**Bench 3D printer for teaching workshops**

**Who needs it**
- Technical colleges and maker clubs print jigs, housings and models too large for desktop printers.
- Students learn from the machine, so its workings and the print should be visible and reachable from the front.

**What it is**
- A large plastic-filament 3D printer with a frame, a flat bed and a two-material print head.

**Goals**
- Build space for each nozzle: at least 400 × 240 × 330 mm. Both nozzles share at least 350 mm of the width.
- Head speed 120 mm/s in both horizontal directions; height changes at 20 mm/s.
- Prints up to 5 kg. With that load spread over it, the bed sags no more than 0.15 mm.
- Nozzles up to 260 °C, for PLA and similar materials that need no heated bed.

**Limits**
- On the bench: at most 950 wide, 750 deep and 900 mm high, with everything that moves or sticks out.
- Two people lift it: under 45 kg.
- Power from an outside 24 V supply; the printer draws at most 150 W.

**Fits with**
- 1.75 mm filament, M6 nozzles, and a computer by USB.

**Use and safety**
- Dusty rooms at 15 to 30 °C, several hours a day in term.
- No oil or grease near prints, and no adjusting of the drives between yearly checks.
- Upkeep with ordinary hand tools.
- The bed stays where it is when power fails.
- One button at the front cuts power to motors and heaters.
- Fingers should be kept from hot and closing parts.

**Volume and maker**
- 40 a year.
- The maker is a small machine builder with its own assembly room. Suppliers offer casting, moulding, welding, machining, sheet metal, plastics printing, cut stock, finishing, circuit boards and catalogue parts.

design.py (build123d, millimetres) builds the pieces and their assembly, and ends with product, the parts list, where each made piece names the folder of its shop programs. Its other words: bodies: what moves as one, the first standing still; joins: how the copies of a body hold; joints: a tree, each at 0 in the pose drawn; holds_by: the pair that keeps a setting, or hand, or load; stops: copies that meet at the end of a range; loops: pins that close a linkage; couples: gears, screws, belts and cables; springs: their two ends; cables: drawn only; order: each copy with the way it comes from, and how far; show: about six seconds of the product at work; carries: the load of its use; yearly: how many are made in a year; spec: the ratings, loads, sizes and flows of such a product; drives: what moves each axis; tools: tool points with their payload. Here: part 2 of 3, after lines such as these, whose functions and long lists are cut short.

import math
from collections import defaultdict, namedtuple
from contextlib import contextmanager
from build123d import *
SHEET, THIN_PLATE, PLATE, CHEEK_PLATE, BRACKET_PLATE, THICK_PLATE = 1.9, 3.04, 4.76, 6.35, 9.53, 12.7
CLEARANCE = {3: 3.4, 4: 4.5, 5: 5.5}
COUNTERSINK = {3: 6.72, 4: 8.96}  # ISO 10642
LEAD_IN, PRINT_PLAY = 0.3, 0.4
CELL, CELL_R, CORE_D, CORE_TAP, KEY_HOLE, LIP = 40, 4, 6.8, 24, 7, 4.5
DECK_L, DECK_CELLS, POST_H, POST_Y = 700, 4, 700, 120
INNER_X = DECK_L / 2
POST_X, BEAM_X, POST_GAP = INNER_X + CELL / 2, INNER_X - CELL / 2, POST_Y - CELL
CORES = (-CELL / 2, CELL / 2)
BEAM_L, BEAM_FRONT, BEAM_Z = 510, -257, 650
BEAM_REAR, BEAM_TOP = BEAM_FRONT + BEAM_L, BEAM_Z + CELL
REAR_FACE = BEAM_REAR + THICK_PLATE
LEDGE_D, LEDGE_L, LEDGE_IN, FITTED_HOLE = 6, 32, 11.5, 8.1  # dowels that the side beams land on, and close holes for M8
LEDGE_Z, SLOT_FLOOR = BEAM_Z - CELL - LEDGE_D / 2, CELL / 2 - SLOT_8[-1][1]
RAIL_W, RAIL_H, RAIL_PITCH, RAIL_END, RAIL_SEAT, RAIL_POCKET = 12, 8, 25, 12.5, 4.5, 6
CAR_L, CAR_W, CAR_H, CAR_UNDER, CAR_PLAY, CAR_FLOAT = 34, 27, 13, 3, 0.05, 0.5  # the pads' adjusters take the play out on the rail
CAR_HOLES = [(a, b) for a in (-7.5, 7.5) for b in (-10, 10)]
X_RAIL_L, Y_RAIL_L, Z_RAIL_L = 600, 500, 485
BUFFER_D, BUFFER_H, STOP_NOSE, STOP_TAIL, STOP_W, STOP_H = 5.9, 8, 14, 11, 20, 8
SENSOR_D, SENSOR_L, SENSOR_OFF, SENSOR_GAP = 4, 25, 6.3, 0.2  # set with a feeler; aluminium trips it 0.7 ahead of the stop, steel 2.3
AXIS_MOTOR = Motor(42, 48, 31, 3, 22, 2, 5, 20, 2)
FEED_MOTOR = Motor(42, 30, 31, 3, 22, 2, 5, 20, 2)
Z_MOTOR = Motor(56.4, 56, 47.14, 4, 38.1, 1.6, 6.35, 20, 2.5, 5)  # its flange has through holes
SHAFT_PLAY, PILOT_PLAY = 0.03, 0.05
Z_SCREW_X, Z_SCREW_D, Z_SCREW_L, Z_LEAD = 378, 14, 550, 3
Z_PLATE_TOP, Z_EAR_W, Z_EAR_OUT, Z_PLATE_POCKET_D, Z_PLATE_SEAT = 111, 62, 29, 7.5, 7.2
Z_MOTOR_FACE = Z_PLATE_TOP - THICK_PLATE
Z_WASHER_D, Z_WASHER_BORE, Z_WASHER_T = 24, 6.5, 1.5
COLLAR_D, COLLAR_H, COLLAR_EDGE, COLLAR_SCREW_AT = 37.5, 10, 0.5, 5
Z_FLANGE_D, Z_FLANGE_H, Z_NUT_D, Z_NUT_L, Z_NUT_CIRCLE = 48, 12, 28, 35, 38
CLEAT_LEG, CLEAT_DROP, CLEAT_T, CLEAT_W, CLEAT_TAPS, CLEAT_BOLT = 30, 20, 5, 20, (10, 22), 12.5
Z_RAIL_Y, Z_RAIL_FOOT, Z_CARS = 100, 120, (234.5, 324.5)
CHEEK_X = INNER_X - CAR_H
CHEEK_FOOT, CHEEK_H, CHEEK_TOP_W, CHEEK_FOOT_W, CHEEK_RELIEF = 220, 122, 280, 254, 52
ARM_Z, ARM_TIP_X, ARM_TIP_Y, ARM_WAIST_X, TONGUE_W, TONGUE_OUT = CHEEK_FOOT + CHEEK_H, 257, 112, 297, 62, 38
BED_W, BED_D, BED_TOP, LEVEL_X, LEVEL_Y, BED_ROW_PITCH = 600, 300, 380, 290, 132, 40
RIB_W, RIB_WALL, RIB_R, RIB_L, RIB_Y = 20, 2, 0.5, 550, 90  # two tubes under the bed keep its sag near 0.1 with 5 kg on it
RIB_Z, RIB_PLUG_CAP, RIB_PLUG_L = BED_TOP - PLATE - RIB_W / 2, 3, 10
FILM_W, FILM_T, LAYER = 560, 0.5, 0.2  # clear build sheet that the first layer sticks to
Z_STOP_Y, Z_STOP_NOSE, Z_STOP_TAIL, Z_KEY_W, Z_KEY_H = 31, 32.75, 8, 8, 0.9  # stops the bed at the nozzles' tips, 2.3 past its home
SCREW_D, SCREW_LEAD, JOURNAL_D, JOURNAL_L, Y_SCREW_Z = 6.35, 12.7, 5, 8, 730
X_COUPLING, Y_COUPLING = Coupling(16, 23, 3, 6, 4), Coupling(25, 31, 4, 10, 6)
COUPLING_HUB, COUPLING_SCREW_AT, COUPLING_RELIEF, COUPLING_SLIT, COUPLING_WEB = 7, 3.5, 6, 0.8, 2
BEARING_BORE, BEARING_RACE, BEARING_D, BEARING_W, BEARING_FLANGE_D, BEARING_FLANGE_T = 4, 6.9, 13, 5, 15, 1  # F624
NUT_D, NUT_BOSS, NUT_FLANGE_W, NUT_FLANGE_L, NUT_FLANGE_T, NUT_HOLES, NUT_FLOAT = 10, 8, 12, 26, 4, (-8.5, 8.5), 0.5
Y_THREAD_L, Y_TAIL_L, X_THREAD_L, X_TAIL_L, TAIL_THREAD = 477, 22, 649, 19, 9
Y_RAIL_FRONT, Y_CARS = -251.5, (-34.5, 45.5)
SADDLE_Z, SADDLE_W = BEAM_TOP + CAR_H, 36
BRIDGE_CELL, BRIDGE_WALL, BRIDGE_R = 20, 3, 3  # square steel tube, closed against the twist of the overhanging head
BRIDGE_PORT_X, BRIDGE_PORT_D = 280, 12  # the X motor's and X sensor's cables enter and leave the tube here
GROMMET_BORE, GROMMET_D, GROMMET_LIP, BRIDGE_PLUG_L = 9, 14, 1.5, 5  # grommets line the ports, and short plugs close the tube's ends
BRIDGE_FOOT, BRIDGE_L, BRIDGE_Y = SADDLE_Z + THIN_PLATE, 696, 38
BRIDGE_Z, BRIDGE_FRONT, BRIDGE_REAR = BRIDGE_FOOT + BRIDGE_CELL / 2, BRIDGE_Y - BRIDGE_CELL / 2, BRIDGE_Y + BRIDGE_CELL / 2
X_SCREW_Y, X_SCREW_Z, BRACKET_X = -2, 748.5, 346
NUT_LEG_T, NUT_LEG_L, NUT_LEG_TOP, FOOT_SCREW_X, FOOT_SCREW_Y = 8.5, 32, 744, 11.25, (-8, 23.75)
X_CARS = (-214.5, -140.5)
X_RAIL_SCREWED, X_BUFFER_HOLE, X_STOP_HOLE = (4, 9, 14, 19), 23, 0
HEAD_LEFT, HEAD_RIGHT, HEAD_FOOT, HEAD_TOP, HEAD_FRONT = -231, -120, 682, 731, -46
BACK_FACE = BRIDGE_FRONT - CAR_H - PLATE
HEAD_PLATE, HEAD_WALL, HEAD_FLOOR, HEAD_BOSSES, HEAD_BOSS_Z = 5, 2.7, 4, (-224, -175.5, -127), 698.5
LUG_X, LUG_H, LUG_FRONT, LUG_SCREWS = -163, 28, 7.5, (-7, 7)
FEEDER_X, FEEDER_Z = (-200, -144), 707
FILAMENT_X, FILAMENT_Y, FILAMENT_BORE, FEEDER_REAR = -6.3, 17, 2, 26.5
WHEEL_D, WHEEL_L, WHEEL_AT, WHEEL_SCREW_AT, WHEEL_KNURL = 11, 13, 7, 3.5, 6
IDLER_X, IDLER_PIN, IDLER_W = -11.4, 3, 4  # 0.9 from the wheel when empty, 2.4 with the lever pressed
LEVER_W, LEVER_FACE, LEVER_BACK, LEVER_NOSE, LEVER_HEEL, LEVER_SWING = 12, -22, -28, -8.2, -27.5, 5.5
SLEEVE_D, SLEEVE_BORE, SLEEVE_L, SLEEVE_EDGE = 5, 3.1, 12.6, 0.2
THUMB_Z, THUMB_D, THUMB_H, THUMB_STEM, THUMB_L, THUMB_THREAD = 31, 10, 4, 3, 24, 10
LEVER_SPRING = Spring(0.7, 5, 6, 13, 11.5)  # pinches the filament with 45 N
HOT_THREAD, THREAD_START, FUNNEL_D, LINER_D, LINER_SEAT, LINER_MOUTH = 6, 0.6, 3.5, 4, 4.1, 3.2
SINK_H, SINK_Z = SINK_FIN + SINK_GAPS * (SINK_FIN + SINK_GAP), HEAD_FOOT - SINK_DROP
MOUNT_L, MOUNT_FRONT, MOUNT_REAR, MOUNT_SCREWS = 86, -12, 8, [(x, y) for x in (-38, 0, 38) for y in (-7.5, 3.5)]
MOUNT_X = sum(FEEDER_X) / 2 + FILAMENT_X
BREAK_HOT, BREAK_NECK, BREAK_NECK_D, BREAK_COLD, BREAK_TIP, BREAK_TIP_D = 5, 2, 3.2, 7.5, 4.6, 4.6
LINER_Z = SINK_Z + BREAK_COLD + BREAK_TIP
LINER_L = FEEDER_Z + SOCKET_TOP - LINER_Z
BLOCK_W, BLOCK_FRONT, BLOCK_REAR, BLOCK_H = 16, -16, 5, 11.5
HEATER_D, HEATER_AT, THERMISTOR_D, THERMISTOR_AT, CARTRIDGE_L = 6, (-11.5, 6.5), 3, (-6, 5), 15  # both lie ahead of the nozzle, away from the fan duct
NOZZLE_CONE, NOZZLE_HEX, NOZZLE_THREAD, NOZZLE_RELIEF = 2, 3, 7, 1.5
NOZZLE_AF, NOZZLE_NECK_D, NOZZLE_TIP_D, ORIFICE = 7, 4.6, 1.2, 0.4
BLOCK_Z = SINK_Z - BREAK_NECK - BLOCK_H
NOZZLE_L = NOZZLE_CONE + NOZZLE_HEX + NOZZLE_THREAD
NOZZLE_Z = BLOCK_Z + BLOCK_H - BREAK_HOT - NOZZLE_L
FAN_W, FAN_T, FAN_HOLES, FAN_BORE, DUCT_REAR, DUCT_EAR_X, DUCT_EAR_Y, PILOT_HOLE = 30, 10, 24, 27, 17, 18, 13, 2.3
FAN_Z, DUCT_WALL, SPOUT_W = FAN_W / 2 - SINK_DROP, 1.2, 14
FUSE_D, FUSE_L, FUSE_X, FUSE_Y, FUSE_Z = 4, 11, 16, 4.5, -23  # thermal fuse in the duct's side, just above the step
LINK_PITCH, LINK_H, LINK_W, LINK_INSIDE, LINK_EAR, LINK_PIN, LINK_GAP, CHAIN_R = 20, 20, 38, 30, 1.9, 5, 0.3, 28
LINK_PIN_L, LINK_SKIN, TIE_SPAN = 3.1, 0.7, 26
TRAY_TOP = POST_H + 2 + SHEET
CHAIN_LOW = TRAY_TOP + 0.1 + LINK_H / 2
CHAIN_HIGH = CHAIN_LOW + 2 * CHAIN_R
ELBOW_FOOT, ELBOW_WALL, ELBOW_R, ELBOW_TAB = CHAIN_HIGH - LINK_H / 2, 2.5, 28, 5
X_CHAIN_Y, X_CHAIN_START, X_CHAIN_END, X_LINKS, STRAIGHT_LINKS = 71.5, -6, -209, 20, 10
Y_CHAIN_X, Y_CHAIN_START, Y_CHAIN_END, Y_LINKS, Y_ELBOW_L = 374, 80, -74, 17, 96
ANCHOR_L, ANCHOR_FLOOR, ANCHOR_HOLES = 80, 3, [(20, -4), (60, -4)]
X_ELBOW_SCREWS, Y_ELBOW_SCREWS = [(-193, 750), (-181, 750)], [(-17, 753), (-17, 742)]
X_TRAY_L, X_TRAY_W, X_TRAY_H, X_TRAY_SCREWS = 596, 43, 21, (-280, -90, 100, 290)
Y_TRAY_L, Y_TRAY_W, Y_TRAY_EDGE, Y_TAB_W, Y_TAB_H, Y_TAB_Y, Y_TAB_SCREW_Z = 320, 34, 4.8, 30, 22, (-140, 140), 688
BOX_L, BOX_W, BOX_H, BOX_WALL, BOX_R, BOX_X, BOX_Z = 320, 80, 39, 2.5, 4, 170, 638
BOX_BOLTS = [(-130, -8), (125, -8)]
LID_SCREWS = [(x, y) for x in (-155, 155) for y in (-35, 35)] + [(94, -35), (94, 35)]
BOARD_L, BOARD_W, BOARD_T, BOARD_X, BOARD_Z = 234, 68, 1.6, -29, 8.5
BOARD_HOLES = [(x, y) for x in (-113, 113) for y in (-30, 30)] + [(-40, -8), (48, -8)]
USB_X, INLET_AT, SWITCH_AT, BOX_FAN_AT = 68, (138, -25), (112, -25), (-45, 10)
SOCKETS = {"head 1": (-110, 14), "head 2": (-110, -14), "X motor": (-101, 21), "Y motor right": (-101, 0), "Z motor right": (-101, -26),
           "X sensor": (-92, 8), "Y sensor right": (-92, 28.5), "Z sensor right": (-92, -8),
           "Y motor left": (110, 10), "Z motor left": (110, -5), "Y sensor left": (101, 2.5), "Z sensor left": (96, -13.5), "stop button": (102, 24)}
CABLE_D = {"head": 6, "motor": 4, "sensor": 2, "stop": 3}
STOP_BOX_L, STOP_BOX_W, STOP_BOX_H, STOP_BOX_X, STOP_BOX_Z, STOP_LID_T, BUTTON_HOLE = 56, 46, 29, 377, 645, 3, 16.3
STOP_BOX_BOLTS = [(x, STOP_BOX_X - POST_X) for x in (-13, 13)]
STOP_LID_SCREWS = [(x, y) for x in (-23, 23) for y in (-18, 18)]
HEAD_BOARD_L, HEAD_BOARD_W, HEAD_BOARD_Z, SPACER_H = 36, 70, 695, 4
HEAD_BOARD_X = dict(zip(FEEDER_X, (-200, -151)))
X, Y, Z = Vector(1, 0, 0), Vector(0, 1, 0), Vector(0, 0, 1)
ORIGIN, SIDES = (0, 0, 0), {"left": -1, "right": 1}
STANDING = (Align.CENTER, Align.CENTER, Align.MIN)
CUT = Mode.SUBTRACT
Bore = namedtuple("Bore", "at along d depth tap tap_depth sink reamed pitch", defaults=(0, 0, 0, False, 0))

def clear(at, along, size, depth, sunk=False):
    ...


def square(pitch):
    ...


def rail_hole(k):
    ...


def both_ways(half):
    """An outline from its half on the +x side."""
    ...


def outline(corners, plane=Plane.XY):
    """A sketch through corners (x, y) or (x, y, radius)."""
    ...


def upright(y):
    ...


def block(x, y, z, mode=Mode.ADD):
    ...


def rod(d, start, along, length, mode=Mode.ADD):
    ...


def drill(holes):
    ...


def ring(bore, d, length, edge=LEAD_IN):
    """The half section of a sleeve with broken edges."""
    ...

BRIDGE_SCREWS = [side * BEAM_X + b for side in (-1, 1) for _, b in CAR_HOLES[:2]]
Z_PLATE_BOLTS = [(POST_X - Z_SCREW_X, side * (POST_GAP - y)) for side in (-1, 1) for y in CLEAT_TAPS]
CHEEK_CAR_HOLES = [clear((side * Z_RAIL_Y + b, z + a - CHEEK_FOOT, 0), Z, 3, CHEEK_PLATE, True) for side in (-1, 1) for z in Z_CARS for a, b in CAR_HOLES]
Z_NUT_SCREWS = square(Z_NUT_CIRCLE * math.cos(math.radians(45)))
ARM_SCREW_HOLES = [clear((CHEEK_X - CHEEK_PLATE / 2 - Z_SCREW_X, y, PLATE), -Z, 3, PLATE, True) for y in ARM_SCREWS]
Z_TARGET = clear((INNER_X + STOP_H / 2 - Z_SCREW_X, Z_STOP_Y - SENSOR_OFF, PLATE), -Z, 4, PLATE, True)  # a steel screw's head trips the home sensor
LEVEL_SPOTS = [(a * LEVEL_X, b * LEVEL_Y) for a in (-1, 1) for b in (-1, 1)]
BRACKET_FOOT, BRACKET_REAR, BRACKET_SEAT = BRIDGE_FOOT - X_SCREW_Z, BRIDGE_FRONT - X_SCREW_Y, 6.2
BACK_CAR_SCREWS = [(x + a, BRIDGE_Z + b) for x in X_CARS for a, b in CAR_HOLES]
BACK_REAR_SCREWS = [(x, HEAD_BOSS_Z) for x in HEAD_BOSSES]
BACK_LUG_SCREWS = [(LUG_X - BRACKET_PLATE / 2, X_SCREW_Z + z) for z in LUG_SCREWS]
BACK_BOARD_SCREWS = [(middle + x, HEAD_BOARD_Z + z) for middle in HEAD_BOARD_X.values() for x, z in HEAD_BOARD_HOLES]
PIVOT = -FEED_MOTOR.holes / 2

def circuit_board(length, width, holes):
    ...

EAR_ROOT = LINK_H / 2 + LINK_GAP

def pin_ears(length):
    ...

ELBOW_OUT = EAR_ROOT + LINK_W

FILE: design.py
def trough(turn, length, bay=0, bay_l=0):
    """An open channel that leaves the chain's last link and turns toward y; a bay widens its mouth."""
    def plan(wall, start, end):
        mouth = [(ELBOW_OUT - wall, length - bay_l + wall), (ELBOW_OUT + bay - wall, length - bay_l + wall, 5 - wall)] if bay else []
        corners = [(start, wall - LINK_W / 2), (ELBOW_OUT - wall, wall - LINK_W / 2, ELBOW_R - wall), *mouth, (ELBOW_OUT + bay - wall, end), (start, end)]
        return outline([(p[0], turn * p[1], *p[2:]) for p in corners], Plane.XY.offset(wall - LINK_H / 2))

    extrude(plan(0, EAR_ROOT, length), LINK_H, Z)
    extrude(plan(ELBOW_WALL, EAR_ROOT + ELBOW_WALL, length + 1), LINK_H, Z, mode=CUT)
    block((0, LINK_H), (-LINK_INSIDE / 2, LINK_INSIDE / 2), (ELBOW_WALL - LINK_H / 2, LINK_H), CUT)
    with Locations((EAR_ROOT + LINK_W / 2, turn * 32, -LINK_H / 2)), GridLocations(TIE_SPAN, 0, 2, 1):
        Box(2, 5, 6, mode=CUT)  # for the cable tie that relieves the cables
    pin_ears(EAR_ROOT + ELBOW_WALL)


def make_x_elbow():
    plate = BACK_FACE + PLATE - X_CHAIN_Y
    with BuildPart() as elbow:
        trough(-1, X_CHAIN_Y - BACK_FACE)
        block((EAR_ROOT, 34), (plate, plate + ELBOW_TAB + 0.5), (-26, -LINK_H / 2))  # tab behind the carriage plate
        drill([clear((x - X_CHAIN_END, plate, z - CHAIN_HIGH), Y, 3, ELBOW_TAB + 1) for x, z in X_ELBOW_SCREWS])
    return elbow.part


def make_y_elbow():
    bracket, bay = Y_CHAIN_X - BRACKET_X, 19
    with BuildPart() as elbow:
        trough(1, Y_ELBOW_L, bay, 34)
        block((ELBOW_OUT, ELBOW_OUT + bay), (67, 88), (-7, 6), CUT)  # cable window
        extrude(outline([(30, -LINK_H / 2), (52, -33, 3), (62, -33, 3), (62, -LINK_H / 2)], upright(bracket - ELBOW_TAB)), ELBOW_TAB, Y)
        drill([clear((y - Y_CHAIN_END, bracket, z - CHAIN_HIGH), -Y, 3, ELBOW_TAB) for y, z in Y_ELBOW_SCREWS])
    return elbow.part


def angle_section(width, height, plane):
    """A floor along x and a flange along y, bent at one thickness' radius."""
    return outline([(0, 0, 2 * SHEET), (width, 0), (width, SHEET), (SHEET, SHEET, SHEET), (SHEET, height), (0, height)], plane)


X_TRAY_HOLES = [*[clear((x, 0, BRIDGE_Z - TRAY_TOP + SHEET), Y, 3, SHEET) for x in X_TRAY_SCREWS],
                *[clear((X_CHAIN_START + ANCHOR_L - x, X_CHAIN_Y - y - BRIDGE_REAR, 0), Z, 3, SHEET) for x, y in ANCHOR_HOLES]]
Y_TRAY_HOLES = [*[clear((x, 0, TRAY_TOP - Y_TAB_SCREW_Z), Y, 5, SHEET) for x in Y_TAB_Y],
                *[clear((x - ANCHOR_L - Y_CHAIN_START, INNER_X + CELL + SHEET - Y_CHAIN_X - y, 0), Z, 3, SHEET) for x, y in ANCHOR_HOLES]]


def make_x_chain_tray():
    """Carries the X chain behind the bridge"""
    with BuildPart() as tray:
        extrude(angle_section(X_TRAY_W, X_TRAY_H, Plane.YZ), X_TRAY_L / 2, both=True)
        drill(X_TRAY_HOLES)
    return tray.part


def make_y_chain_tray():
    """Carries the Y chain over the right tower, on two tabs"""
    with BuildPart() as tray:
        block((-Y_TRAY_L / 2, Y_TRAY_L / 2), (Y_TRAY_EDGE, Y_TRAY_W), (0, SHEET))
        for x in Y_TAB_Y:
            extrude(angle_section(Y_TRAY_W, Y_TAB_H, Plane.YZ.offset(x)), Y_TAB_W / 2, both=True)
        drill(Y_TRAY_HOLES)
    return tray.part


# Controller

def cable_size(name):
    return next(d for kind, d in CABLE_D.items() if kind in name)


def open_box(length, width, height, lid_screws, bolts):
    extrude(outline(both_ways([(length / 2, -width / 2, BOX_R), (length / 2, width / 2, BOX_R)])), height, Z)
    x, y, r = length / 2 - BOX_WALL, width / 2 - BOX_WALL, BOX_R - BOX_WALL
    extrude(outline(both_ways([(x, -y, r), (x, y, r)]), Plane.XY.offset(BOX_WALL)), height, Z, mode=CUT)
    for x, y in lid_screws:
        rod(8, (x, y, 0), Z, height)
        rod(PILOT_HOLE, (x, y, height), -Z, 10, CUT)
    drill([clear((x, y, 0), Z, 5, BOX_WALL) for x, y in bolts])


def cable_notch(end, y, rim, d):
    """The cable lies in a notch under the lid, and is tied to the hooked tooth behind it."""
    inward = -math.copysign(1, end)
    tip = end + 8 * inward
    rod(d, (end, y, rim - d / 2), X * inward, BOX_WALL, CUT)
    block((end, end + BOX_WALL * inward), (y - d / 2, y + d / 2), (rim - d / 2, rim), CUT)
    block((end, tip), (y - 1.5, y + 1.5), (rim - d - 4.5, rim - d - 1.5))
    block((tip, tip - 2 * inward), (y - 1.5, y + 1.5), (rim - d - 6.5, rim - d - 4.5))


def make_stop_box():
    with BuildPart() as box:
        open_box(STOP_BOX_L, STOP_BOX_W, STOP_BOX_H, STOP_LID_SCREWS, STOP_BOX_BOLTS)
        cable_notch(-STOP_BOX_L / 2, 0, STOP_BOX_H, CABLE_D["stop"])
    return box.part


def make_stop_lid():
    with BuildPart() as lid:
        with BuildSketch():
            RectangleRounded(STOP_BOX_L, STOP_BOX_W, BOX_R)
            Circle(BUTTON_HOLE / 2, mode=CUT)  # 16 mm panel button
            with Locations(*STOP_LID_SCREWS):
                Circle(CLEARANCE[3] / 2, mode=CUT)
        extrude(amount=STOP_LID_T)
    return lid.part


def make_controller_box():
    with BuildPart() as box:
        open_box(BOX_L, BOX_W, BOX_H, LID_SCREWS, BOX_BOLTS)
        for x, y in BOARD_HOLES:
            rod(7, (BOARD_X + x, y, 0), Z, BOARD_Z)
            rod(PILOT_HOLE, (BOARD_X + x, y, 0), Z, BOARD_Z, CUT)
        block((BOARD_X + USB_X - 7, BOARD_X + USB_X + 7), (-BOX_W / 2, BOX_WALL - BOX_W / 2), (BOARD_Z, BOARD_Z + 11), CUT)
        for name, (x, y) in SOCKETS.items():
            cable_notch(math.copysign(BOX_L / 2, x), y, BOX_H, cable_size(name))
    return box.part


def make_controller_lid():
    with BuildPart() as lid:
        with BuildSketch():
            RectangleRounded(BOX_L, BOX_W, BOX_R)
            with Locations(*LID_SCREWS, *[(BOX_FAN_AT[0] + a, BOX_FAN_AT[1] + b) for a, b in square(FAN_HOLES)]):
                Circle(CLEARANCE[3] / 2, mode=CUT)
            with Locations(INLET_AT):
                Circle(6.15, mode=CUT)
            with Locations(SWITCH_AT):
                Rectangle(19.2, 13, mode=CUT)
            for x, length in ((-10, 14), (-5, 24), (0, 26), (5, 24), (10, 14)):
                with Locations((BOX_FAN_AT[0] + x, BOX_FAN_AT[1])):
                    SlotOverall(length, 3, rotation=90, mode=CUT)
            with Locations((-105, 0), (25, 0)):
                with GridLocations(6, 0, 5, 1):
                    SlotOverall(44, 3, rotation=90, mode=CUT)
        extrude(amount=SHEET)
    return lid.part


def make_controller_board():
    return circuit_board(BOARD_L, BOARD_W, BOARD_HOLES)


# Bought units

def tube(bore, d, length, start=0):
    with BuildPart() as sleeve:
        rod(d, (0, 0, start), Z, length)
        if bore:
            rod(bore, (0, 0, start), Z, length, CUT)
    return sleeve.part


def make_motor(motor):
    """End bells, stator stack and lead exit, with the room for the rotor. The face is z = 0, the leads leave toward -y."""
    bell, half = 8, motor.side / 2
    with BuildPart() as case:
        for start, length, corner in ((0, bell, 0.08), (bell, motor.length - 2 * bell, 0.13), (motor.length - bell, bell, 0.08)):
            with BuildSketch(Plane.XY.offset(-start)) as section:
                Rectangle(motor.side, motor.side)
                chamfer(section.vertices(), corner * motor.side)
            extrude(amount=-length)
        rod(motor.pilot - PILOT_PLAY, ORIGIN, Z, motor.pilot_h)
        block((-5, 5), (-half - 2, -half), (1 - motor.length, bell - 1 - motor.length))
        rod(motor.shaft + SHAFT_PLAY, (0, 0, motor.pilot_h), -Z, motor.length + motor.pilot_h, CUT)
        rod(0.6 * motor.side, (0, 0, -bell), -Z, motor.length - 2 * bell, CUT)
        for x, y in square(motor.holes):
            if motor.flange:
                rod(motor.thread + 1, (x, y, 0), -Z, motor.flange, CUT)
                with BuildSketch(Plane.XY.offset(-motor.flange)):
                    with Locations((x + math.copysign(5, x), y + math.copysign(5, y))):
                        RectangleRounded(19, 19, 4.5)
                extrude(amount=-motor.length, mode=CUT)
            else:
                rod(motor.thread, (x, y, 0), -Z, motor.thread + 2, CUT)
                rod(5.5, (x, y, -motor.length), Z, 1.5, CUT)
    return case.part


def make_rotor(motor):
    with BuildPart() as rotor:
        rod(motor.shaft - SHAFT_PLAY, (0, 0, 1 - motor.length), Z, motor.length - 1 + motor.shaft_l)
        chamfer(rotor.edges().sort_by(Axis.Z)[-1], LEAD_IN)
        rod(0.6 * motor.side - 0.6, (0, 0, -8.1), -Z, motor.length - 16.2)
        block((motor.flat, motor.shaft), (-motor.shaft, motor.shaft), (5, motor.shaft_l), CUT)
    return rotor.part


def rail_section(play, side_play=0):
    w, top = RAIL_W / 2 + play + side_play, RAIL_H + play
    return outline(both_ways([(w, -play), (w, 3.5 + play), (w - 1.2, 4.5 + play), (w - 1.2, 5.5 - play), (w, 6.5 - play), (w, top - 0.5), (w - 0.5, top)]), Plane.YZ)


def make_rail(length):
    with BuildPart() as rail:
        extrude(rail_section(0), length, X)
        with Locations(*[(rail_hole(k), 0, RAIL_H) for k in range(length // RAIL_PITCH)]):
            CounterBoreHole(1.75, RAIL_POCKET / 2, RAIL_H - RAIL_SEAT, RAIL_H)
    return rail.part


def make_carriage(side_play=0):
    """A floating carriage has narrower side pads, so that parallel rails don't bind"""
    with BuildPart() as carriage:
        block((3 - CAR_L / 2, CAR_L / 2 - 3), (-CAR_W / 2, CAR_W / 2), (CAR_UNDER, CAR_H))
        block((-CAR_L / 2, CAR_L / 2), (0.5 - CAR_W / 2, CAR_W / 2 - 0.5), (CAR_UNDER, CAR_H - 0.5))
        extrude(rail_section(CAR_PLAY, side_play), CAR_L, both=True, mode=CUT)
        for a, b in CAR_HOLES:
            rod(3, (a, b, CAR_H), -Z, 5, CUT)
    return carriage.part


def make_lead_screw(thread, tail):
    """High-helix screw: a journal with a flat for the coupling, the thread, and a tail for two bearings and an M4 nut."""
    with BuildPart() as screw:
        rod(JOURNAL_D - SHAFT_PLAY, ORIGIN, -Z, JOURNAL_L)
        rod(SCREW_D, ORIGIN, Z, thread)
        rod(BEARING_BORE, (0, 0, thread), Z, tail)
        rims = screw.edges().filter_by(GeomType.CIRCLE).sort_by(Axis.Z)
        chamfer([rims[0], rims[-1]], LEAD_IN)
        block((AXIS_MOTOR.flat, SCREW_D), (-SCREW_D, SCREW_D), (-JOURNAL_L, -1), CUT)
    return screw.part


def make_screw_outer_ring():
    """Flanged bearing F624 with its shields. The flange's outer face is z = 0."""
    with BuildPart() as bearing:
        rod(BEARING_D, ORIGIN, Z, BEARING_W)
        rod(BEARING_FLANGE_D, ORIGIN, Z, BEARING_FLANGE_T)
        rod(BEARING_RACE + 0.05, ORIGIN, Z, BEARING_W, CUT)
        for z, way in ((0, Z), (BEARING_W, -Z)):
            rod(BEARING_D - 2, (0, 0, z), way, LEAD_IN, CUT)
    return bearing.part


def coupling_screws(coupling):
    return COUPLING_SCREW_AT, coupling.length - COUPLING_SCREW_AT


def make_coupling(coupling):
    """Crossed slits between its hubs let it give in length and line, so that the motor bears torque only"""
    pitch = (coupling.length - 2 * COUPLING_HUB) / coupling.slits
    with BuildPart() as sleeve:
        revolve(ring(JOURNAL_D, coupling.d, coupling.length))
        rod(COUPLING_RELIEF, (0, 0, COUPLING_HUB), Z, coupling.slits * pitch, CUT)
        for k in range(coupling.slits):
            with Locations(Pos(0, 0, COUPLING_HUB + (k + 0.5) * pitch) * Rot(0, 0, 90 * k)), GridLocations(coupling.d + COUPLING_WEB, 0, 2, 1):
                Box(coupling.d, coupling.d, COUPLING_SLIT, mode=CUT)
        for z in coupling_screws(coupling):
            rod(coupling.screw, (0, 0, z), X, coupling.d, CUT)
    return sleeve.part


def make_lead_nut():
    """It floats in its seat, and is screwed tight where the screw holds it, next to the bearings."""
    with BuildPart() as nut:
        with BuildSketch():
            RectangleRounded(NUT_FLANGE_L, NUT_FLANGE_W, 4)
        extrude(amount=NUT_FLANGE_T)
        rod(NUT_D - NUT_FLOAT, (0, 0, -NUT_BOSS), Z, 2 * NUT_BOSS + NUT_FLANGE_T)
        rod(SCREW_D + 0.1, (0, 0, -NUT_BOSS), Z, 2 * NUT_BOSS + NUT_FLANGE_T, CUT)
        drill([clear((x, 0, 0), Z, 3, NUT_FLANGE_T) for x in NUT_HOLES])
    return nut.part


def make_z_screw():
    """Tr14 x 3. Its foot is bored for the motor shaft and cross-drilled for the collar's set screw."""
    with BuildPart() as screw:
        rod(Z_SCREW_D - SHAFT_PLAY, ORIGIN, Z, Z_SCREW_L)
        chamfer(screw.edges().filter_by(GeomType.CIRCLE), 0.8)
        drill([Bore(ORIGIN, Z, Z_MOTOR.shaft, 18)])
        rod(4.1, (0, 0, COLLAR_SCREW_AT), X, Z_SCREW_D, CUT)
    return screw.part


def make_z_nut():
    with BuildPart() as nut:
        revolve(ring(Z_SCREW_D + 0.1, Z_FLANGE_D, Z_FLANGE_H, 0.6))
        rod(Z_NUT_D, (0, 0, 1), -Z, Z_NUT_L - Z_FLANGE_H + 1)
        rod(Z_SCREW_D + 0.1, (0, 0, Z_FLANGE_H), -Z, Z_NUT_L, CUT)
        for x, y in Z_NUT_SCREWS:
            rod(4, (x, y, 0), Z, Z_FLANGE_H, CUT)
    return nut.part


def make_nozzle():
    """M6 nozzle for 1.75 filament"""
    relief, r, neck = NOZZLE_CONE + NOZZLE_HEX + NOZZLE_RELIEF, HOT_THREAD / 2, NOZZLE_NECK_D / 2
    with BuildPart() as nozzle:
        revolve(outline([(0, 0), (NOZZLE_TIP_D / 2, 0), (neck, NOZZLE_CONE), (neck, relief), (r, relief),
                         (r, NOZZLE_L - THREAD_START), (r - THREAD_START, NOZZLE_L), (0, NOZZLE_L)], Plane.XZ))
        with BuildSketch(Plane.XY.offset(NOZZLE_CONE)):
            RegularPolygon(NOZZLE_AF / 2, 6, major_radius=False)
        extrude(amount=NOZZLE_HEX)
        drill([Bore((0, 0, NOZZLE_L), -Z, FILAMENT_BORE, NOZZLE_L - 1.4), Bore(ORIGIN, Z, ORIFICE, NOZZLE_CONE)])
    return nozzle.part


def make_liner():
    """Trimmed to the feeder's roof, with a coned mouth that takes the filament's tip"""
    bore, r = FILAMENT_BORE / 2, LINER_D / 2
    with BuildPart() as liner:
        revolve(outline([(bore, 0), (r, 0), (r, LINER_L), (LINER_MOUTH / 2, LINER_L), (bore, LINER_L - FILAMENT_BORE)], Plane.XZ))
    return liner.part


def make_grommet():
    with BuildPart() as grommet:
        rod(BRIDGE_PORT_D, ORIGIN, -Z, BRIDGE_WALL)
        for z, way in ((0, Z), (-BRIDGE_WALL, -Z)):
            rod(GROMMET_D, (0, 0, z), way, GROMMET_LIP)
        rod(GROMMET_BORE, (0, 0, GROMMET_LIP), -Z, BRIDGE_WALL + 2 * GROMMET_LIP, CUT)
    return grommet.part


def make_tube_plug(width, wall, length):
    bore = width / 2 - wall
    with BuildPart() as plug:
        Box(width, width, RIB_PLUG_CAP, align=STANDING)
        chamfer(plug.edges().group_by(Axis.Z)[-1], 1)
        block((-bore, bore), (-bore, bore), (-length, 0))
        chamfer(plug.edges().group_by(Axis.Z)[0], 1)
    return plug.part


def make_build_sheet():
    with BuildPart() as sheet:
        Box(FILM_W, BED_D, FILM_T, align=STANDING)
    return sheet.part


def make_fan():
    with BuildPart() as fan:
        with BuildSketch():
            RectangleRounded(FAN_W, FAN_W, 2.5)
            Circle(FAN_BORE / 2, mode=CUT)
            Circle(7.5)
            with Locations(*square(FAN_HOLES)):
                Circle(1.6, mode=CUT)
        extrude(amount=FAN_T)
        with Locations((0, 0, FAN_T / 2)):
            with PolarLocations(10.2, 7):
                Box(7, 0.8, 8, rotation=(40, 0, 0))
    return fan.part


def make_stop_button():
    with BuildPart() as button:
        revolve(outline([(0, -24), (7.5, -24), (7.5, -12), (8, -12), (8, 0), (10, 0), (10, 9), (15, 9), (15, 18, 5), (0, 18)], Plane.XZ))
    return button.part


def make_inlet():
    with BuildPart() as inlet:
        revolve(outline([(0, -14), (4.5, -14), (4.5, -10), (6, -10), (6, 0), (8.5, 0), (8.5, 3), (6, 3), (6, 13), (5, 13), (5, 4), (0, 4)], Plane.XZ))
    return inlet.part


def make_rocker_switch():
    with BuildPart() as switch:
        block((-3.9, 3.9), (-2.4, 2.4), (-17.1, -11))
        block((-9.5, 9.5), (-6.35, 6.35), (-11, 0))
        block((-10.5, 10.5), (-7.5, 7.5), (0, 2))
        extrude(outline([(-8.3, 2), (8.3, 2), (8.3, 5.1), (-8.3, 3)], Plane.XZ), 5, both=True)
    return switch.part


def make_slot_nut(size, lip=LIP, neck=7.8, foot=14, thick=4.5, length=16):
    """Lies along x under the lips of a slot whose face is z = 0."""
    with BuildPart() as nut:
        extrude(outline(both_ways([(neck / 2, -1), (neck / 2, -lip), (foot / 2, -lip), (foot / 2, -lip - thick)]), Plane.YZ), length / 2, both=True)
        rod(size, ORIGIN, -Z, lip + thick, CUT)
    return nut.part


def hexagon(across, start, length, mode=Mode.ADD):
    r = across / 2 / math.cos(math.pi / 6)
    extrude(outline([(r * math.cos(k * math.pi / 3), r * math.sin(k * math.pi / 3)) for k in range(6)], Plane.XY.offset(start)), length, Z, mode=mode)


def make_screw(kind, d, length):
    """Cap (ISO 4762), button (ISO 7380), countersunk (ISO 10642) and set screws (ISO 4026)."""
    r = d / 2
    if kind == "cap":
        rim, key = {3: (2.75, 2.5), 4: (3.5, 3), 5: (4.25, 4)}[d]
        head = [(r, 0), (rim, 0), (rim, 0.9 * d), (rim - 0.1 * d, d)]
    elif kind == "button":
        rim, key = {3: (2.85, 2), 4: (3.8, 2.5), 5: (4.75, 3), 8: (7, 5)}[d]
        head = [(r, 0), (rim, 0), (rim, 0.16 * d, 0.2 * d), (0.43 * rim, 0.55 * d)]
    elif kind == "countersunk":
        key, head = d / 2 + 0.5, [(r, r - COUNTERSINK[d] / 2), (COUNTERSINK[d] / 2, 0)]
    else:
        key, head = r, [(r, 0)]
    top = head[-1][1]
    with BuildPart() as screw:
        revolve(outline([(0, -length), (0.78 * r, -length), (r, 0.22 * r - length), *head, (0, top)], Plane.XZ))
        hexagon(key, top - 0.4 * d, d, CUT)
    return screw.part


def make_tapping_screw(length):
    with BuildPart() as screw:
        revolve(outline([(0, -length), (0.3, -length), (1.45, 2.3 - length), (1.45, 0), (2.75, 0), (2.75, 2.4, 1.2), (0, 2.4)], Plane.XZ))
        block((-1.4, 1.4), (-0.3, 0.3), (1.2, 2.4), CUT)
        block((-0.3, 0.3), (-1.4, 1.4), (1.2, 2.4), CUT)
    return screw.part


def make_nut(d, across, height, locking_ring=0):
    with BuildPart() as nut:
        hexagon(across, 0, height)
        rod(across - 0.3, ORIGIN, Z, height + locking_ring)
        rod(d, ORIGIN, Z, height + locking_ring, CUT)
    return nut.part


# Places of all copies, in the order of assembly

places, bodies, order, joins = defaultdict(list), defaultdict(list), [], []
benches = [order]


def seat(origin, z=Z, x=None):
    return Location(Plane(origin, x_dir=x, z_dir=z))


def normal(spot):
    return Plane(spot).z_dir


def listed(vector):
    return [round(v, 4) + 0.0 for v in vector]


def copies(body, piece, spots):
    names = [f"{piece}-{len(places[piece]) + k + 1}" for k in range(len(spots))]
    places[piece] += spots
    bodies[body] += names
    return names


def step(names, way=None, travel=0, **how):
    benches[-1].append({"put": list(names), **({"from": listed(way), "travel": travel} if travel else {}), **how})
    return names


def put(body, piece, spots, travel=0, way=None):
    """Adds copies that come in from way, or else along their own z."""
    return step(copies(body, piece, spots), normal(spots[0]) if way is None else way, travel)


@contextmanager
def group(name, way=None, travel=0, **how):
    benches.append([])
    yield
    order.append({"group": name, "steps": benches.pop()})
    step(["@" + name], way, travel, **how)


def fit_motor(body, kind, rotor_body, face, turned=0, travel=0):
    """The shaft's flat looks along the face's x; the case is turned to where its leads go."""
    return step(copies(body, f"{kind} motor", [face * Rot(0, 0, turned)]) + copies(rotor_body, f"{kind} rotor", [face]), -normal(face), travel)


def fit_guide(fixed, moving, rail, start, carriages, screwed, buffer, stop=None, floats=False, slotted=True, screws=("Cap screw M3x12", "Cap screw M3x20")):
    """A rail with its carriages, and its slot nuts on a slotted profile. screwed, buffer and stop count the rail's holes."""
    def hole(k, z):
        return start * Pos(rail_hole(k), 0, z)

    ends = [buffer] if stop is None else [buffer, stop]
    if slotted:
        for k in sorted([*screwed, *ends]):
            put(fixed, "Slot nut M3", [hole(k, 0)], POST_H - rail_hole(k), Plane(start).x_dir)
    _, *cars = step(copies(fixed, rail, [start]) + copies(moving, "Floating carriage" if floats else "Carriage", [start * Pos(x, 0, 0) for x in carriages]), normal(start), 20)
    put(fixed, screws[0], [hole(k, RAIL_SEAT) for k in screwed], 20)
    met = put(fixed, "Rail buffer", [hole(buffer, RAIL_SEAT)], 15)
    if stop is not None:
        spot = hole(stop, RAIL_H) * Rot(0, 0, 180 if stop > buffer else 0)
        with group(f"rail stop {len(places['Rail stop']) + 1}", normal(start), 15):
            met += fit_sensor(fixed, "Rail stop", spot, STOP_NOSE)
    put(fixed, screws[1], [hole(k, RAIL_SEAT + BUFFER_H) for k in ends], 30)
    return cars, met


def fit_sensor(body, holder, spot, nose):
    stop = put(body, holder, [spot])
    sensor = put(body, "Home sensor", [spot * seat((nose - SENSOR_GAP, SENSOR_OFF, STOP_H / 2), -X)], 45)
    joins.append([*sensor, *stop, "glue"])
    return stop


def fit_bearings(body, spindle, bracket, shoulder, thickness):
    """A flanged bearing from each side of the bracket: the screw's shoulder pushes on one, the nut on its tail pulls on the other."""
    far = shoulder * Pos(0, 0, thickness + 2 * BEARING_FLANGE_T)
    for spot in (shoulder, far * Rot(180, 0, 0)):
        outer, _ = step(copies(body, "Screw outer ring", [spot]) + copies(spindle, "Screw inner ring", [spot]), -normal(spot), 30)
        joins.append([outer, *bracket, "press"])
    tail_nuts[spindle] = [far]


motors, screw_sets, guides, z_stops, arms, tail_nuts = {}, {}, {}, {}, {}, {}
X_SHOULDER = seat((BRACKET_X - BRACKET_PLATE - BEARING_FLANGE_T, X_SCREW_Y, X_SCREW_Z), X, Z)
Y_SHOULDERS = {name: seat((side * BEAM_X, BEAM_REAR - BEARING_FLANGE_T, Y_SCREW_Z), Y, Z) for name, side in SIDES.items()}
TOWERS = {name: Rot(0, 0, 90 - 90 * side) for name, side in SIDES.items()}

# Deck and posts: the heads of the deck's screws slide into the posts' slots, and are tightened through the key holes
for end in (-1, 1):
    put("frame", "Deck profile", [seat((-INNER_X, end * DECK_CELLS * CELL / 2, CELL / 2), X, Y * end)], 50 * (end > 0), Y)
for name, tower in TOWERS.items():
    put("frame", "Button screw M8x25", [tower * seat((INNER_X + LIP, end * POST_Y + c, CELL / 2), X) for end in (-1, 1) for c in CORES], 30)
    for end in (-1, 1):
        with group(f"{name} {'front' if end * SIDES[name] < 0 else 'rear'} post", Z, 50):
            post = put("frame", "Post", [tower * seat((POST_X, end * POST_Y, 0), Z, Y)])
            ledge = tower * seat((POST_X - SLOT_FLOOR + LEDGE_IN, end * (POST_Y + CORES[1]), LEDGE_Z), -X)
            joins.append([*put("frame", "Ledge pin", [ledge], 30), *post, "press"])
            guides["z", name] = fit_guide("frame", "bed", "Z rail", tower * seat((INNER_X, end * Z_RAIL_Y, Z_RAIL_FOOT), -X, Z),
                                          [z - Z_RAIL_FOOT for z in Z_CARS], (5, 9, 14, 18), 0)
            bolt = tower * seat((POST_X, end * POST_GAP, Z_MOTOR_FACE - CLEAT_BOLT), -Y * end, Z)
            put("frame", "Slot nut M5", [bolt], 110, -Z)
            put("frame", "Cleat", [tower * seat((POST_X, end * POST_GAP, Z_MOTOR_FACE), X * end, -Y * end)], 20, normal(bolt))
            put("frame", "Cap screw M5x16", [bolt * Pos(0, 0, CLEAT_T)], 50)

# Z drives, bed arms and cheeks. Both rails of a tower guide its cheek, so that their drag balances about the screw.
# The rear rail is the reference; the front one is tightened as the cheek is run along it
for name, tower in TOWERS.items():
    inward, spindle = -X * SIDES[name], f"z {name} spindle"
    plate, arm = tower * Pos(Z_SCREW_X, 0, Z_MOTOR_FACE), tower * Pos(Z_SCREW_X, 0, ARM_Z)
    foot = plate * Pos(0, 0, Z_MOTOR.pilot_h + Z_WASHER_T)
    with group(f"{name} Z drive", inward, 120):
        screw_sets["z", name] = step(copies(spindle, "Z screw", [foot]) + copies("bed", "Z nut", [arm * Pos(0, 0, PLATE)]))
        arms[name] = put("bed", "Bed arm", [arm], 260, -Z)
        put("bed", "Button screw M4x16", [arm * seat((x, y, 0), -Z) for x, y in Z_NUT_SCREWS], 40)
        put("bed", "Countersunk screw M4x10", [arm * Pos(Z_TARGET.at)], 25)
        put("bed", "Lock nut M4", [arm * Pos(Z_TARGET.at) * seat((0, 0, -PLATE), -Z)], 25)
        with group(f"{name} Z motor", -Z, 30):
            motors["z", name] = fit_motor("frame", "Z", spindle, plate, 90 + 90 * SIDES[name])
            put("frame", "Z thrust washer", [plate * Pos(0, 0, Z_MOTOR.pilot_h)], 30)
            put(spindle, "Z collar", [foot], 30)
            put("frame", "Z motor plate", [plate], 30)
            put("frame", "Cap screw M4x12", [plate * seat((x, y, -Z_MOTOR.flange), -Z) for x, y in square(Z_MOTOR.holes)], 70)
        put(spindle, "Set screw M4x16", [foot * seat((Z_MOTOR.flat + 16, 0, COLLAR_SCREW_AT), X)], 30)
    put("frame", "Cap screw M4x12", [plate * Pos(x, y, Z_PLATE_SEAT) for x, y in Z_PLATE_BOLTS], 25)
    cheek = tower * seat((CHEEK_X - CHEEK_PLATE, 0, CHEEK_FOOT), X, Y)
    put("bed", "Bed cheek", [cheek], 90, inward)
    put("bed", "Countersunk screw M3x10", [cheek * seat(hole.at, -Z) for hole in CHEEK_CAR_HOLES], 15)
    put("bed", "Countersunk screw M3x12", [arm * Pos(hole.at) for hole in ARM_SCREW_HOLES], 20)

# Bed on four sprung levelling screws
put("bed", "Bed spring", [Pos(x, y, ARM_Z + PLATE) for x, y in LEVEL_SPOTS], 20)
with group("bed", Z, 40):
    bed = put("bed", "Bed plate", [Pos(0, 0, BED_TOP - PLATE)])
    ribs = put("bed", "Bed rib", [seat((-RIB_L / 2, side * RIB_Y, RIB_Z), X, Y) for side in (-1, 1)], 20, -Z)
    joins.extend([name, *bed, "glue"] for name in ribs + put("bed", "Build sheet", [Pos(0, 0, BED_TOP)], 10))
    for end in (-1, 1):
        plugs = put("bed", "Rib plug", [seat((end * RIB_L / 2, side * RIB_Y, RIB_Z), X * end, Y) for side in (-1, 1)], 40)
        joins.extend([*pair, "press"] for pair in zip(plugs, ribs))
put("bed", "Countersunk screw M4x45", [Pos(x, y, BED_TOP) for x, y in LEVEL_SPOTS], 50)
put("bed", "Lock nut M4", [seat((x, y, ARM_Z), -Z) for x, y in LEVEL_SPOTS], 15)

# The stop button faces the operator from the right front post, outside the side beam and clear of all that moves
STOP_BOX = seat((STOP_BOX_X, -POST_Y - CELL, STOP_BOX_Z), -Y, Z)
STOP_LID = STOP_BOX * Pos(0, 0, STOP_BOX_H)
for x, y in STOP_BOX_BOLTS:
    put("frame", "Slot nut M5", [STOP_BOX * Pos(x, y, 0)], 80, Z)
put("frame", "Stop box", [STOP_BOX], 110)
put("frame", "Button screw M5x12", [STOP_BOX * Pos(x, y, BOX_WALL) for x, y in STOP_BOX_BOLTS], 50)
with group("stop lid", -Y, 100):
    put("frame", "Stop lid", [STOP_LID])
    put("frame", "Stop button", [STOP_LID * Pos(0, 0, STOP_LID_T)], 30)
    put("frame", "Panel nut M16", [STOP_LID * seat(ORIGIN, -Z, X)], 30)
put("frame", "Tapping screw 2.9x9.5", [STOP_LID * Pos(x, y, STOP_LID_T) for x, y in STOP_LID_SCREWS], 15)

# Top frame: the heads of its screws slide down the posts' slots until it lands on the four dowels, and are tightened through the key holes
with group("top frame", Z, 140):
    for name, side in SIDES.items():
        x = side * BEAM_X
        with group(f"{name} side beam", X * side, 60):
            put("frame", "Side beam", [seat((x, BEAM_FRONT, BEAM_Z), Y, Z)])
            z_stop = TOWERS[name] * seat((INNER_X, Z_STOP_Y, BEAM_Z + CORES[0]), X, -Z)
            bolts = [seat((side * INNER_X, end * POST_Y + c, BEAM_Z + h), X * side, Y) for end in (-1, 1) for c in CORES for h in CORES]
            for k in range(0, len(bolts), 2):
                if k == len(bolts) // 2:
                    put("frame", "Slot nut M5", [z_stop * Rot(0, 0, 90)], BEAM_L, Y)
                put("frame", "Slot nut M8", bolts[k:k + 2], BEAM_L, Y)
            put("frame", "Button screw M8x16", [bolt * Pos(0, 0, LIP) for bolt in bolts], 20)
            with group(f"{name} Z stop", X * side, 15):
                z_stops[name] = fit_sensor("frame", "Z stop", z_stop * seat((0, 0, STOP_H), -Z, X), Z_STOP_NOSE)
            put("frame", "Cap screw M5x16", [z_stop * Pos(0, 0, STOP_H)], 20)
            guides["y", name] = fit_guide("frame", "bridge", "Y rail", seat((x, Y_RAIL_FRONT, BEAM_TOP), Z, Y), [y - Y_RAIL_FRONT for y in Y_CARS], (0, 6, 10, 14), 3, 19, side < 0)
            bracket = seat((x, REAR_FACE, BEAM_Z), -Y, X)
            seats = put("frame", "Y bearing bracket", [bracket], 20, Y)
            fit_bearings("frame", f"y {name} spindle", seats, Y_SHOULDERS[name], THICK_PLATE)
            put("frame", "Button screw M8x35", [seat((x, REAR_FACE + LIP, BEAM_Z + c), Y) for c in CORES], 40)
        if side < 0:
            put("frame", "Rear beam", [seat((-INNER_X, REAR_FACE + CELL / 2, BEAM_Z), X, Z)], 60, X)


# Bridge. Its left end comes first, then the X screw, and the right end slides onto the screw's tail.
# The X motor's two lower screws are reached with the left Y screw and its nut drawn out
X_MOTOR_FACE = seat((-BRACKET_X, X_SCREW_Y, X_SCREW_Z), X, Z)
X_THREAD_START = X_SHOULDER * Pos(0, 0, -X_THREAD_L)


def fit_coupling(spindle, piece, coupling, thread_start):
    put(spindle, piece, [thread_start * Pos(0, 0, -coupling.length)], 20)
    fit_set_screw(spindle, coupling, thread_start * Pos(0, 0, COUPLING_SCREW_AT - coupling.length))


def fit_set_screw(spindle, coupling, spot):
    put(spindle, f"Set screw M{coupling.screw}x{coupling.screw_l}", [spot * seat((AXIS_MOTOR.flat + coupling.screw_l, 0, 0), X)], 20)


def fit_bridge_end(name, side):
    saddle = Pos(side * BEAM_X, 0, SADDLE_Z)
    with group(f"{name} bridge end", X * side, 60):
        seats = put("bridge", "X motor bracket" if side < 0 else "X bearing bracket", [seat((side * BRACKET_X, X_SCREW_Y, X_SCREW_Z), -X * side, -Y * side)])
        if side > 0:
            fit_bearings("bridge", "x spindle", seats, X_SHOULDER, BRACKET_PLATE)
        else:
            motors["x"] = fit_motor("bridge", "Axis", "x spindle", X_MOTOR_FACE, travel=30)
            put("bridge", "Cap screw M3x10", [X_MOTOR_FACE * Pos(a, b, BRACKET_SEAT) for a, b in square(AXIS_MOTOR.holes)], 40)
        put("bridge", "Saddle", [saddle], 20, -Z)
        feet = [(side, FOOT_SCREW_Y[0]), (side, FOOT_SCREW_Y[1]), (-side, FOOT_SCREW_Y[1])]
        put("bridge", "Countersunk screw M3x10", [saddle * seat((a * FOOT_SCREW_X, y, 0), -Z) for a, y in feet], 15)
    put("bridge", "Countersunk screw M3x6", [saddle * Pos(b, Y_CARS[0] + a, THIN_PLATE) for a, b in CAR_HOLES], 75)


def fit_y_drive(name, side):
    """The flats look up. The left motor's leads leave toward +x, the right one's upward. The tail's nut is tightened until the end play is gone."""
    spindle, x = f"y {name} spindle", side * BEAM_X
    face, nut = seat((x, BEAM_FRONT - PLATE, Y_SCREW_Z), Y, Z), seat((x, BRIDGE_FRONT - NUT_LEG_T, Y_SCREW_Z), -Y, Z)
    start, plate = Y_SHOULDERS[name] * Pos(0, 0, -Y_THREAD_L), seat((x, BEAM_FRONT, BEAM_Z), -Y, X)
    screw_sets["y", name] = step(copies(spindle, "Y screw", [start]) + copies("bridge", "Lead nut", [nut]), -Y, 320)
    put(spindle, "Nut M4", tail_nuts[spindle], 15)
    put("bridge", "Cap screw M3x12", [nut * Pos(h, 0, NUT_FLANGE_T) for h in NUT_HOLES], 60)
    with group(f"{name} Y motor", -Y, 50):
        motors["y", name] = fit_motor("frame", "Axis", spindle, face, 180 if side < 0 else 90)
        put("frame", "Y motor plate", [plate], 25, Y)
        put("frame", "Button screw M3x8", [face * Pos(a, b, PLATE) for a, b in square(AXIS_MOTOR.holes)], 20)
        fit_coupling(spindle, "Y coupling", Y_COUPLING, start)
    put("frame", "Button screw M8x25", [plate * Pos(0, c, PLATE) for c in CORES], 30)  # their heads cover the plate's two holes
    fit_set_screw(spindle, Y_COUPLING, start * Pos(0, 0, -COUPLING_SCREW_AT))


def fit_x_screw():
    nut = seat((LUG_X, X_SCREW_Y, X_SCREW_Z), X, Z)
    fit_coupling("x spindle", "X coupling", X_COUPLING, X_THREAD_START)
    with group("X screw", X, 20):
        put("head", "Nut lug", [seat((LUG_X - BRACKET_PLATE, X_SCREW_Y, X_SCREW_Z), X, Y)])
        screw_sets["x"] = step(copies("x spindle", "X screw", [X_THREAD_START]) + copies("head", "Lead nut", [nut]), X, 180)
        put("head", "Cap screw M3x12", [nut * Pos(h, 0, NUT_FLANGE_T) for h in NUT_HOLES], 20)
    fit_set_screw("x spindle", X_COUPLING, X_THREAD_START * Pos(0, 0, -COUPLING_SCREW_AT))


fit_bridge_end("left", -1)
fit_y_drive("left", -1)
fit_x_screw()
fit_bridge_end("right", 1)
put("x spindle", "Nut M4", tail_nuts["x spindle"], 15)
with group("bridge beam", path=[[0, 20, 0], [30, 0, 0], [0, 0, 90]]):
    beam = put("bridge", "Bridge beam", [seat((-BRIDGE_L / 2, BRIDGE_Y, BRIDGE_Z), X, Y)])
    guides["x"] = fit_guide("bridge", "head", "X rail", seat((-X_RAIL_L / 2, BRIDGE_FRONT, BRIDGE_Z), -Y, X), [x + X_RAIL_L / 2 for x in X_CARS],
                            X_RAIL_SCREWED, X_BUFFER_HOLE, X_STOP_HOLE, slotted=False, screws=("Cap screw M3x10", "Cap screw M3x18"))
    tray_bolts = [seat((x, BRIDGE_REAR, BRIDGE_Z), Y, X) for x in X_TRAY_SCREWS]
    put("bridge", "X chain tray", [Pos(0, BRIDGE_REAR, TRAY_TOP - SHEET)], 20, Y)
    put("bridge", "Button screw M3x6", [bolt * Pos(0, 0, SHEET) for bolt in tray_bolts], 50)
put("bridge", "Cap screw M3x10", [Pos(x, BRIDGE_Y, BRIDGE_FOOT + BRIDGE_WALL) for x in BRIDGE_SCREWS], 60)
for end in (-1, 1):
    put("bridge", "Grommet", [Pos(end * BRIDGE_PORT_X, BRIDGE_Y, BRIDGE_FOOT + BRIDGE_CELL)], 10)
    joins.append([*put("bridge", "Bridge plug", [seat((end * BRIDGE_L / 2, BRIDGE_Y, BRIDGE_Z), X * end, Y)], 15), *beam, "press"])
fit_y_drive("right", 1)

# Carriage plate with the head boards
put("head", "Carriage plate", [seat((HEAD_LEFT, BACK_FACE + PLATE, HEAD_FOOT), -Y, X)], 90, Z)
put("head", "Button screw M3x8", [seat((x, BACK_FACE, z), -Y) for x, z in BACK_CAR_SCREWS], 15)
put("head", "Cap screw M3x10", [seat((x, BACK_FACE + PLATE, z), Y) for x, z in BACK_LUG_SCREWS], 15)
put("head", "Board spacer", [seat((x, BACK_FACE, z), -Y) for x, z in BACK_BOARD_SCREWS], 15)
put("head", "Head board", [seat((x, BACK_FACE - SPACER_H, HEAD_BOARD_Z), -Y, X) for x in HEAD_BOARD_X.values()], 15)
put("head", "Cap screw M3x10", [seat((x, BACK_FACE - SPACER_H - BOARD_T, z), -Y) for x, z in BACK_BOARD_SCREWS], 15)

# Head: two feeders, each with its hot end and fan
with group("head", -Y, 70):
    put("head", "Head body", [Pos(FEEDER_X[0], HEAD_FRONT, FEEDER_Z)])
    mount = Pos(MOUNT_X, HEAD_FRONT + FILAMENT_Y, HEAD_FOOT)
    put("head", "Hot end plate", [mount * Pos(0, 0, -PLATE)], 10, -Z)
    put("head", "Countersunk screw M3x8", [mount * Pos(x, y, HEAD_FLOOR) for x, y in MOUNT_SCREWS], 60)
    for n, x in enumerate(FEEDER_X, 1):
        feeder, line = Pos(x, HEAD_FRONT, FEEDER_Z), Pos(x + FILAMENT_X, HEAD_FRONT + FILAMENT_Y, 0)
        face = feeder * seat(ORIGIN, Y, -X)
        duct = line * Pos(0, 0, HEAD_FOOT)
        # The hot end is screwed in first, while its block can swing all round
        with group(f"hot end {n}", -Z, 30):
            heater = line * Pos(0, 0, BLOCK_Z)
            put("head", "Heater block", [heater])
            for piece, d, (y, z) in (("Heater", HEATER_D, HEATER_AT), ("Thermistor", THERMISTOR_D, THERMISTOR_AT)):
                put("head", piece, [heater * seat((BLOCK_W / 2 - CARTRIDGE_L, y, z), X)], 25)
                put("head", "Set screw M3x3", [heater * seat((0, y, z - (d - SHAFT_PLAY) / 2 - 3), -Z)], 10)
            put("head", "Heat break", [heater * Pos(0, 0, BLOCK_H - BREAK_HOT)], 10)
            put("head", "Nozzle", [line * Pos(0, 0, NOZZLE_Z)], 15, -Z)
            put("head", "Heat sink", [line * Pos(0, 0, SINK_Z)], 20)
            put("head", "Lock nut M8", [line * seat((0, 0, HEAD_FOOT - PLATE), -Z, X)], 30, Z)
            put("head", "Liner", [line * Pos(0, 0, LINER_Z)], 40)
        with group(f"fan {n}", Y, 40):
            fan = duct * seat((0, DUCT_REAR, FAN_Z), Y, X)
            walls = put("head", "Fan duct", [duct])
            joins.append([*put("head", "Thermal fuse", [duct * seat((FUSE_X, FUSE_Y, FUSE_Z), Y)], 10, X), *walls, "glue"])
            put("head", "Fan", [fan], 15)
            put("head", "Tapping screw 2.9x16", [fan * Pos(a, b, FAN_T) for a, b in square(FAN_HOLES)], 20)
        put("head", "Tapping screw 2.9x13", [duct * Pos(side * DUCT_EAR_X, DUCT_EAR_Y, HEAD_FLOOR) for side in (-1, 1)], 70)
        with group(f"feeder {n}", Z, 60):
            housing = put("head", "Feeder body", [feeder])
            joins.append([*put("head", "Insert M3", [feeder * seat((LEVER_FACE, FILAMENT_Y, THUMB_Z), -X)], 10), *housing, "press"])
            with group(f"lever {n}", -X, 25):
                put(f"lever {n}", "Idler lever", [feeder])
                bearing = feeder * seat((IDLER_X, FILAMENT_Y - IDLER_W / 2, 0), Y)
                step(copies(f"lever {n}", "Idler inner ring", [bearing]) + copies(f"idler {n}", "Idler outer ring", [bearing]), X, 15)
                put(f"lever {n}", "Idler pin", [feeder * seat((IDLER_X, FILAMENT_Y - LEVER_W / 2, 0), Y)], 15)
                put("head", "Pivot sleeve", [feeder * seat((PIVOT, FILAMENT_Y - SLEEVE_L / 2, PIVOT), Y)], 15)
            spring = feeder * seat((LEVER_BACK, FILAMENT_Y, THUMB_Z), -X)
            put("head", "Lever spring", [spring], 15)
            put("head", "Thumb screw", [spring * Pos(0, 0, LEVER_SPRING.fitted)], 30)
        with group(f"feed motor {n}", -Y, 30):
            motors["feed", n] = fit_motor("head", "Feed", f"feed {n}", face)
            put(f"feed {n}", "Drive wheel", [face * Pos(0, 0, WHEEL_AT)], 20)
            put(f"feed {n}", "Set screw M3x3", [face * seat((FEED_MOTOR.flat + 3, 0, WHEEL_AT + WHEEL_SCREW_AT), X)], 10)
        put("head", "Cap screw M3x30", [face * Pos(a, b, FEEDER_REAR) for a, b in square(FEED_MOTOR.holes)], 60)
    for insert in put("head", "Insert M3", [seat((x, BACK_FACE, z), Y) for x, z in BACK_REAR_SCREWS], 10):
        joins.append([insert, "Head body-1", "press"])
put("head", "Cap screw M3x10", [seat((x, BACK_FACE + PLATE, z), Y) for x, z in BACK_REAR_SCREWS], 15)


# Cable chains. A chain's base lies on its first pin, with x toward the bend and z up
Chain = namedtuple("Chain", "axis fixed moving base links resting end")
X_CHAIN = Chain("x", "bridge", "head", seat((X_CHAIN_START, X_CHAIN_Y, CHAIN_LOW), Z, -X), X_LINKS, 2, X_CHAIN_START - X_CHAIN_END)
Y_CHAIN = Chain("y", "frame", "bridge", seat((Y_CHAIN_X, Y_CHAIN_START, CHAIN_LOW), Z, -Y), Y_LINKS, 6, Y_CHAIN_START - Y_CHAIN_END)
LINK_SWING = 2 * math.degrees(math.asin(LINK_PITCH / 2 / CHAIN_R))


def chain_pins(chain, travel=0):
    """The pins (x, z) along the lower run, the bend and the upper run, with the axis at travel."""
    def on_path(s, bend):
        angle = min(max((s - bend) / CHAIN_R, 0), math.pi)
        return min(s, bend) + CHAIN_R * math.sin(angle) - max(s - bend - math.pi * CHAIN_R, 0), CHAIN_R * (1 - math.cos(angle))

    bend = chain.links * LINK_PITCH / 2
    for _ in range(6):
        pins, s = [(0, 0)], 0
        for _ in range(chain.links):
            for _ in range(8):
                s += LINK_PITCH - math.dist(on_path(s, bend), pins[-1])
            pins.append(on_path(s, bend))
        bend += (chain.end - travel - pins[-1][0]) / 2
    return pins


def link_angles(chain, travel=0):
    pins = chain_pins(chain, travel)
    return [abs(math.degrees(math.atan2(b[1] - a[1], b[0] - a[0]))) for a, b in zip(pins, pins[1:])]


def link_places(chain):
    return [chain.base * Pos(x, 0, z) * Rot(0, -angle, 0) for (x, z), angle in zip(chain_pins(chain), link_angles(chain))]


def link_body(chain, k):
    return chain.fixed if k < chain.resting else f"{chain.axis} link {k + 1}"


def link_bends(chain, travel=0):
    angles = link_angles(chain, travel)
    return {link_body(chain, k): angles[k] - angles[k - 1] for k in range(chain.resting, chain.links)}


def fit_anchor(chain):
    anchor = chain.base * Pos(-ANCHOR_L, 0, 0)
    name = put(chain.fixed, "Chain anchor", [anchor], 30)
    put(chain.fixed, "Countersunk screw M3x10", [anchor * Pos(x, y, TRAY_TOP + ANCHOR_FLOOR - CHAIN_LOW) for x, y in ANCHOR_HOLES], 35)
    put(chain.fixed, "Nut M3", [anchor * seat((x, y, TRAY_TOP - SHEET - CHAIN_LOW), -Z) for x, y in ANCHOR_HOLES], 10)
    return name


def fit_links(links):
    names = [name for body, spot in links for name in copies(body, "Chain link", [spot])]
    for first in (0, 1):
        step(names[first::2], in_place="opened")  # a chain is laid in whole, and its end links are sprung over their pins
    return names


def snap(names):
    joins.extend([a, b, "linked"] for a, b in zip(names[1:], names))


put("head", "X elbow", [Pos(X_CHAIN_END, X_CHAIN_Y, CHAIN_HIGH)], 30)
put("head", "Cap screw M3x10", [seat((x, BACK_FACE + PLATE + ELBOW_TAB + 0.5, z), Y) for x, z in X_ELBOW_SCREWS], 15)
put("bridge", "Y elbow", [seat((Y_CHAIN_X, Y_CHAIN_END, CHAIN_HIGH), Z, Y)], 40)
put("bridge", "Cap screw M3x12", [seat((BRACKET_X + ELBOW_TAB, y, z), X) for y, z in Y_ELBOW_SCREWS], 15)
tab_bolts = [seat((INNER_X + CELL, y, Y_TAB_SCREW_Z), X, Z) for y in Y_TAB_Y]
put("frame", "Slot nut M5", tab_bolts, 30, Z)
with group("Y chain tray", Z, 25):
    put("frame", "Y chain tray", [seat((INNER_X + CELL + SHEET, 0, TRAY_TOP), -Z, -Y)])
    anchors = {"y": fit_anchor(Y_CHAIN)}
put("frame", "Button screw M5x12", [bolt * Pos(0, 0, SHEET) for bolt in tab_bolts], 20)
anchors["x"] = fit_anchor(X_CHAIN)
for chain in (X_CHAIN, Y_CHAIN):
    snap(anchors[chain.axis] + fit_links([(link_body(chain, k), spot) for k, spot in enumerate(link_places(chain))])[:chain.resting])
snap(anchors["x"] + fit_links([("bridge", X_CHAIN.base * Pos(-ANCHOR_L - k * LINK_PITCH, 0, 0)) for k in range(1, STRAIGHT_LINKS + 1)]))

# Controller
BOX = seat((BOX_X, REAR_FACE + CELL, BOX_Z), Y, -X)
LID = BOX * Pos(0, 0, BOX_H)
for x, y in BOX_BOLTS[::-1]:
    put("frame", "Slot nut M5", [BOX * Pos(x, y, 0)], INNER_X, X)
put("frame", "Controller box", [BOX], 20)
put("frame", "Button screw M5x12", [BOX * Pos(x, y, BOX_WALL) for x, y in BOX_BOLTS], 50)
put("frame", "Controller board", [BOX * Pos(BOARD_X, 0, BOARD_Z)], 40)
put("frame", "Tapping screw 2.9x9.5", [BOX * Pos(BOARD_X + x, y, BOARD_Z + BOARD_T) for x, y in BOARD_HOLES], 40)
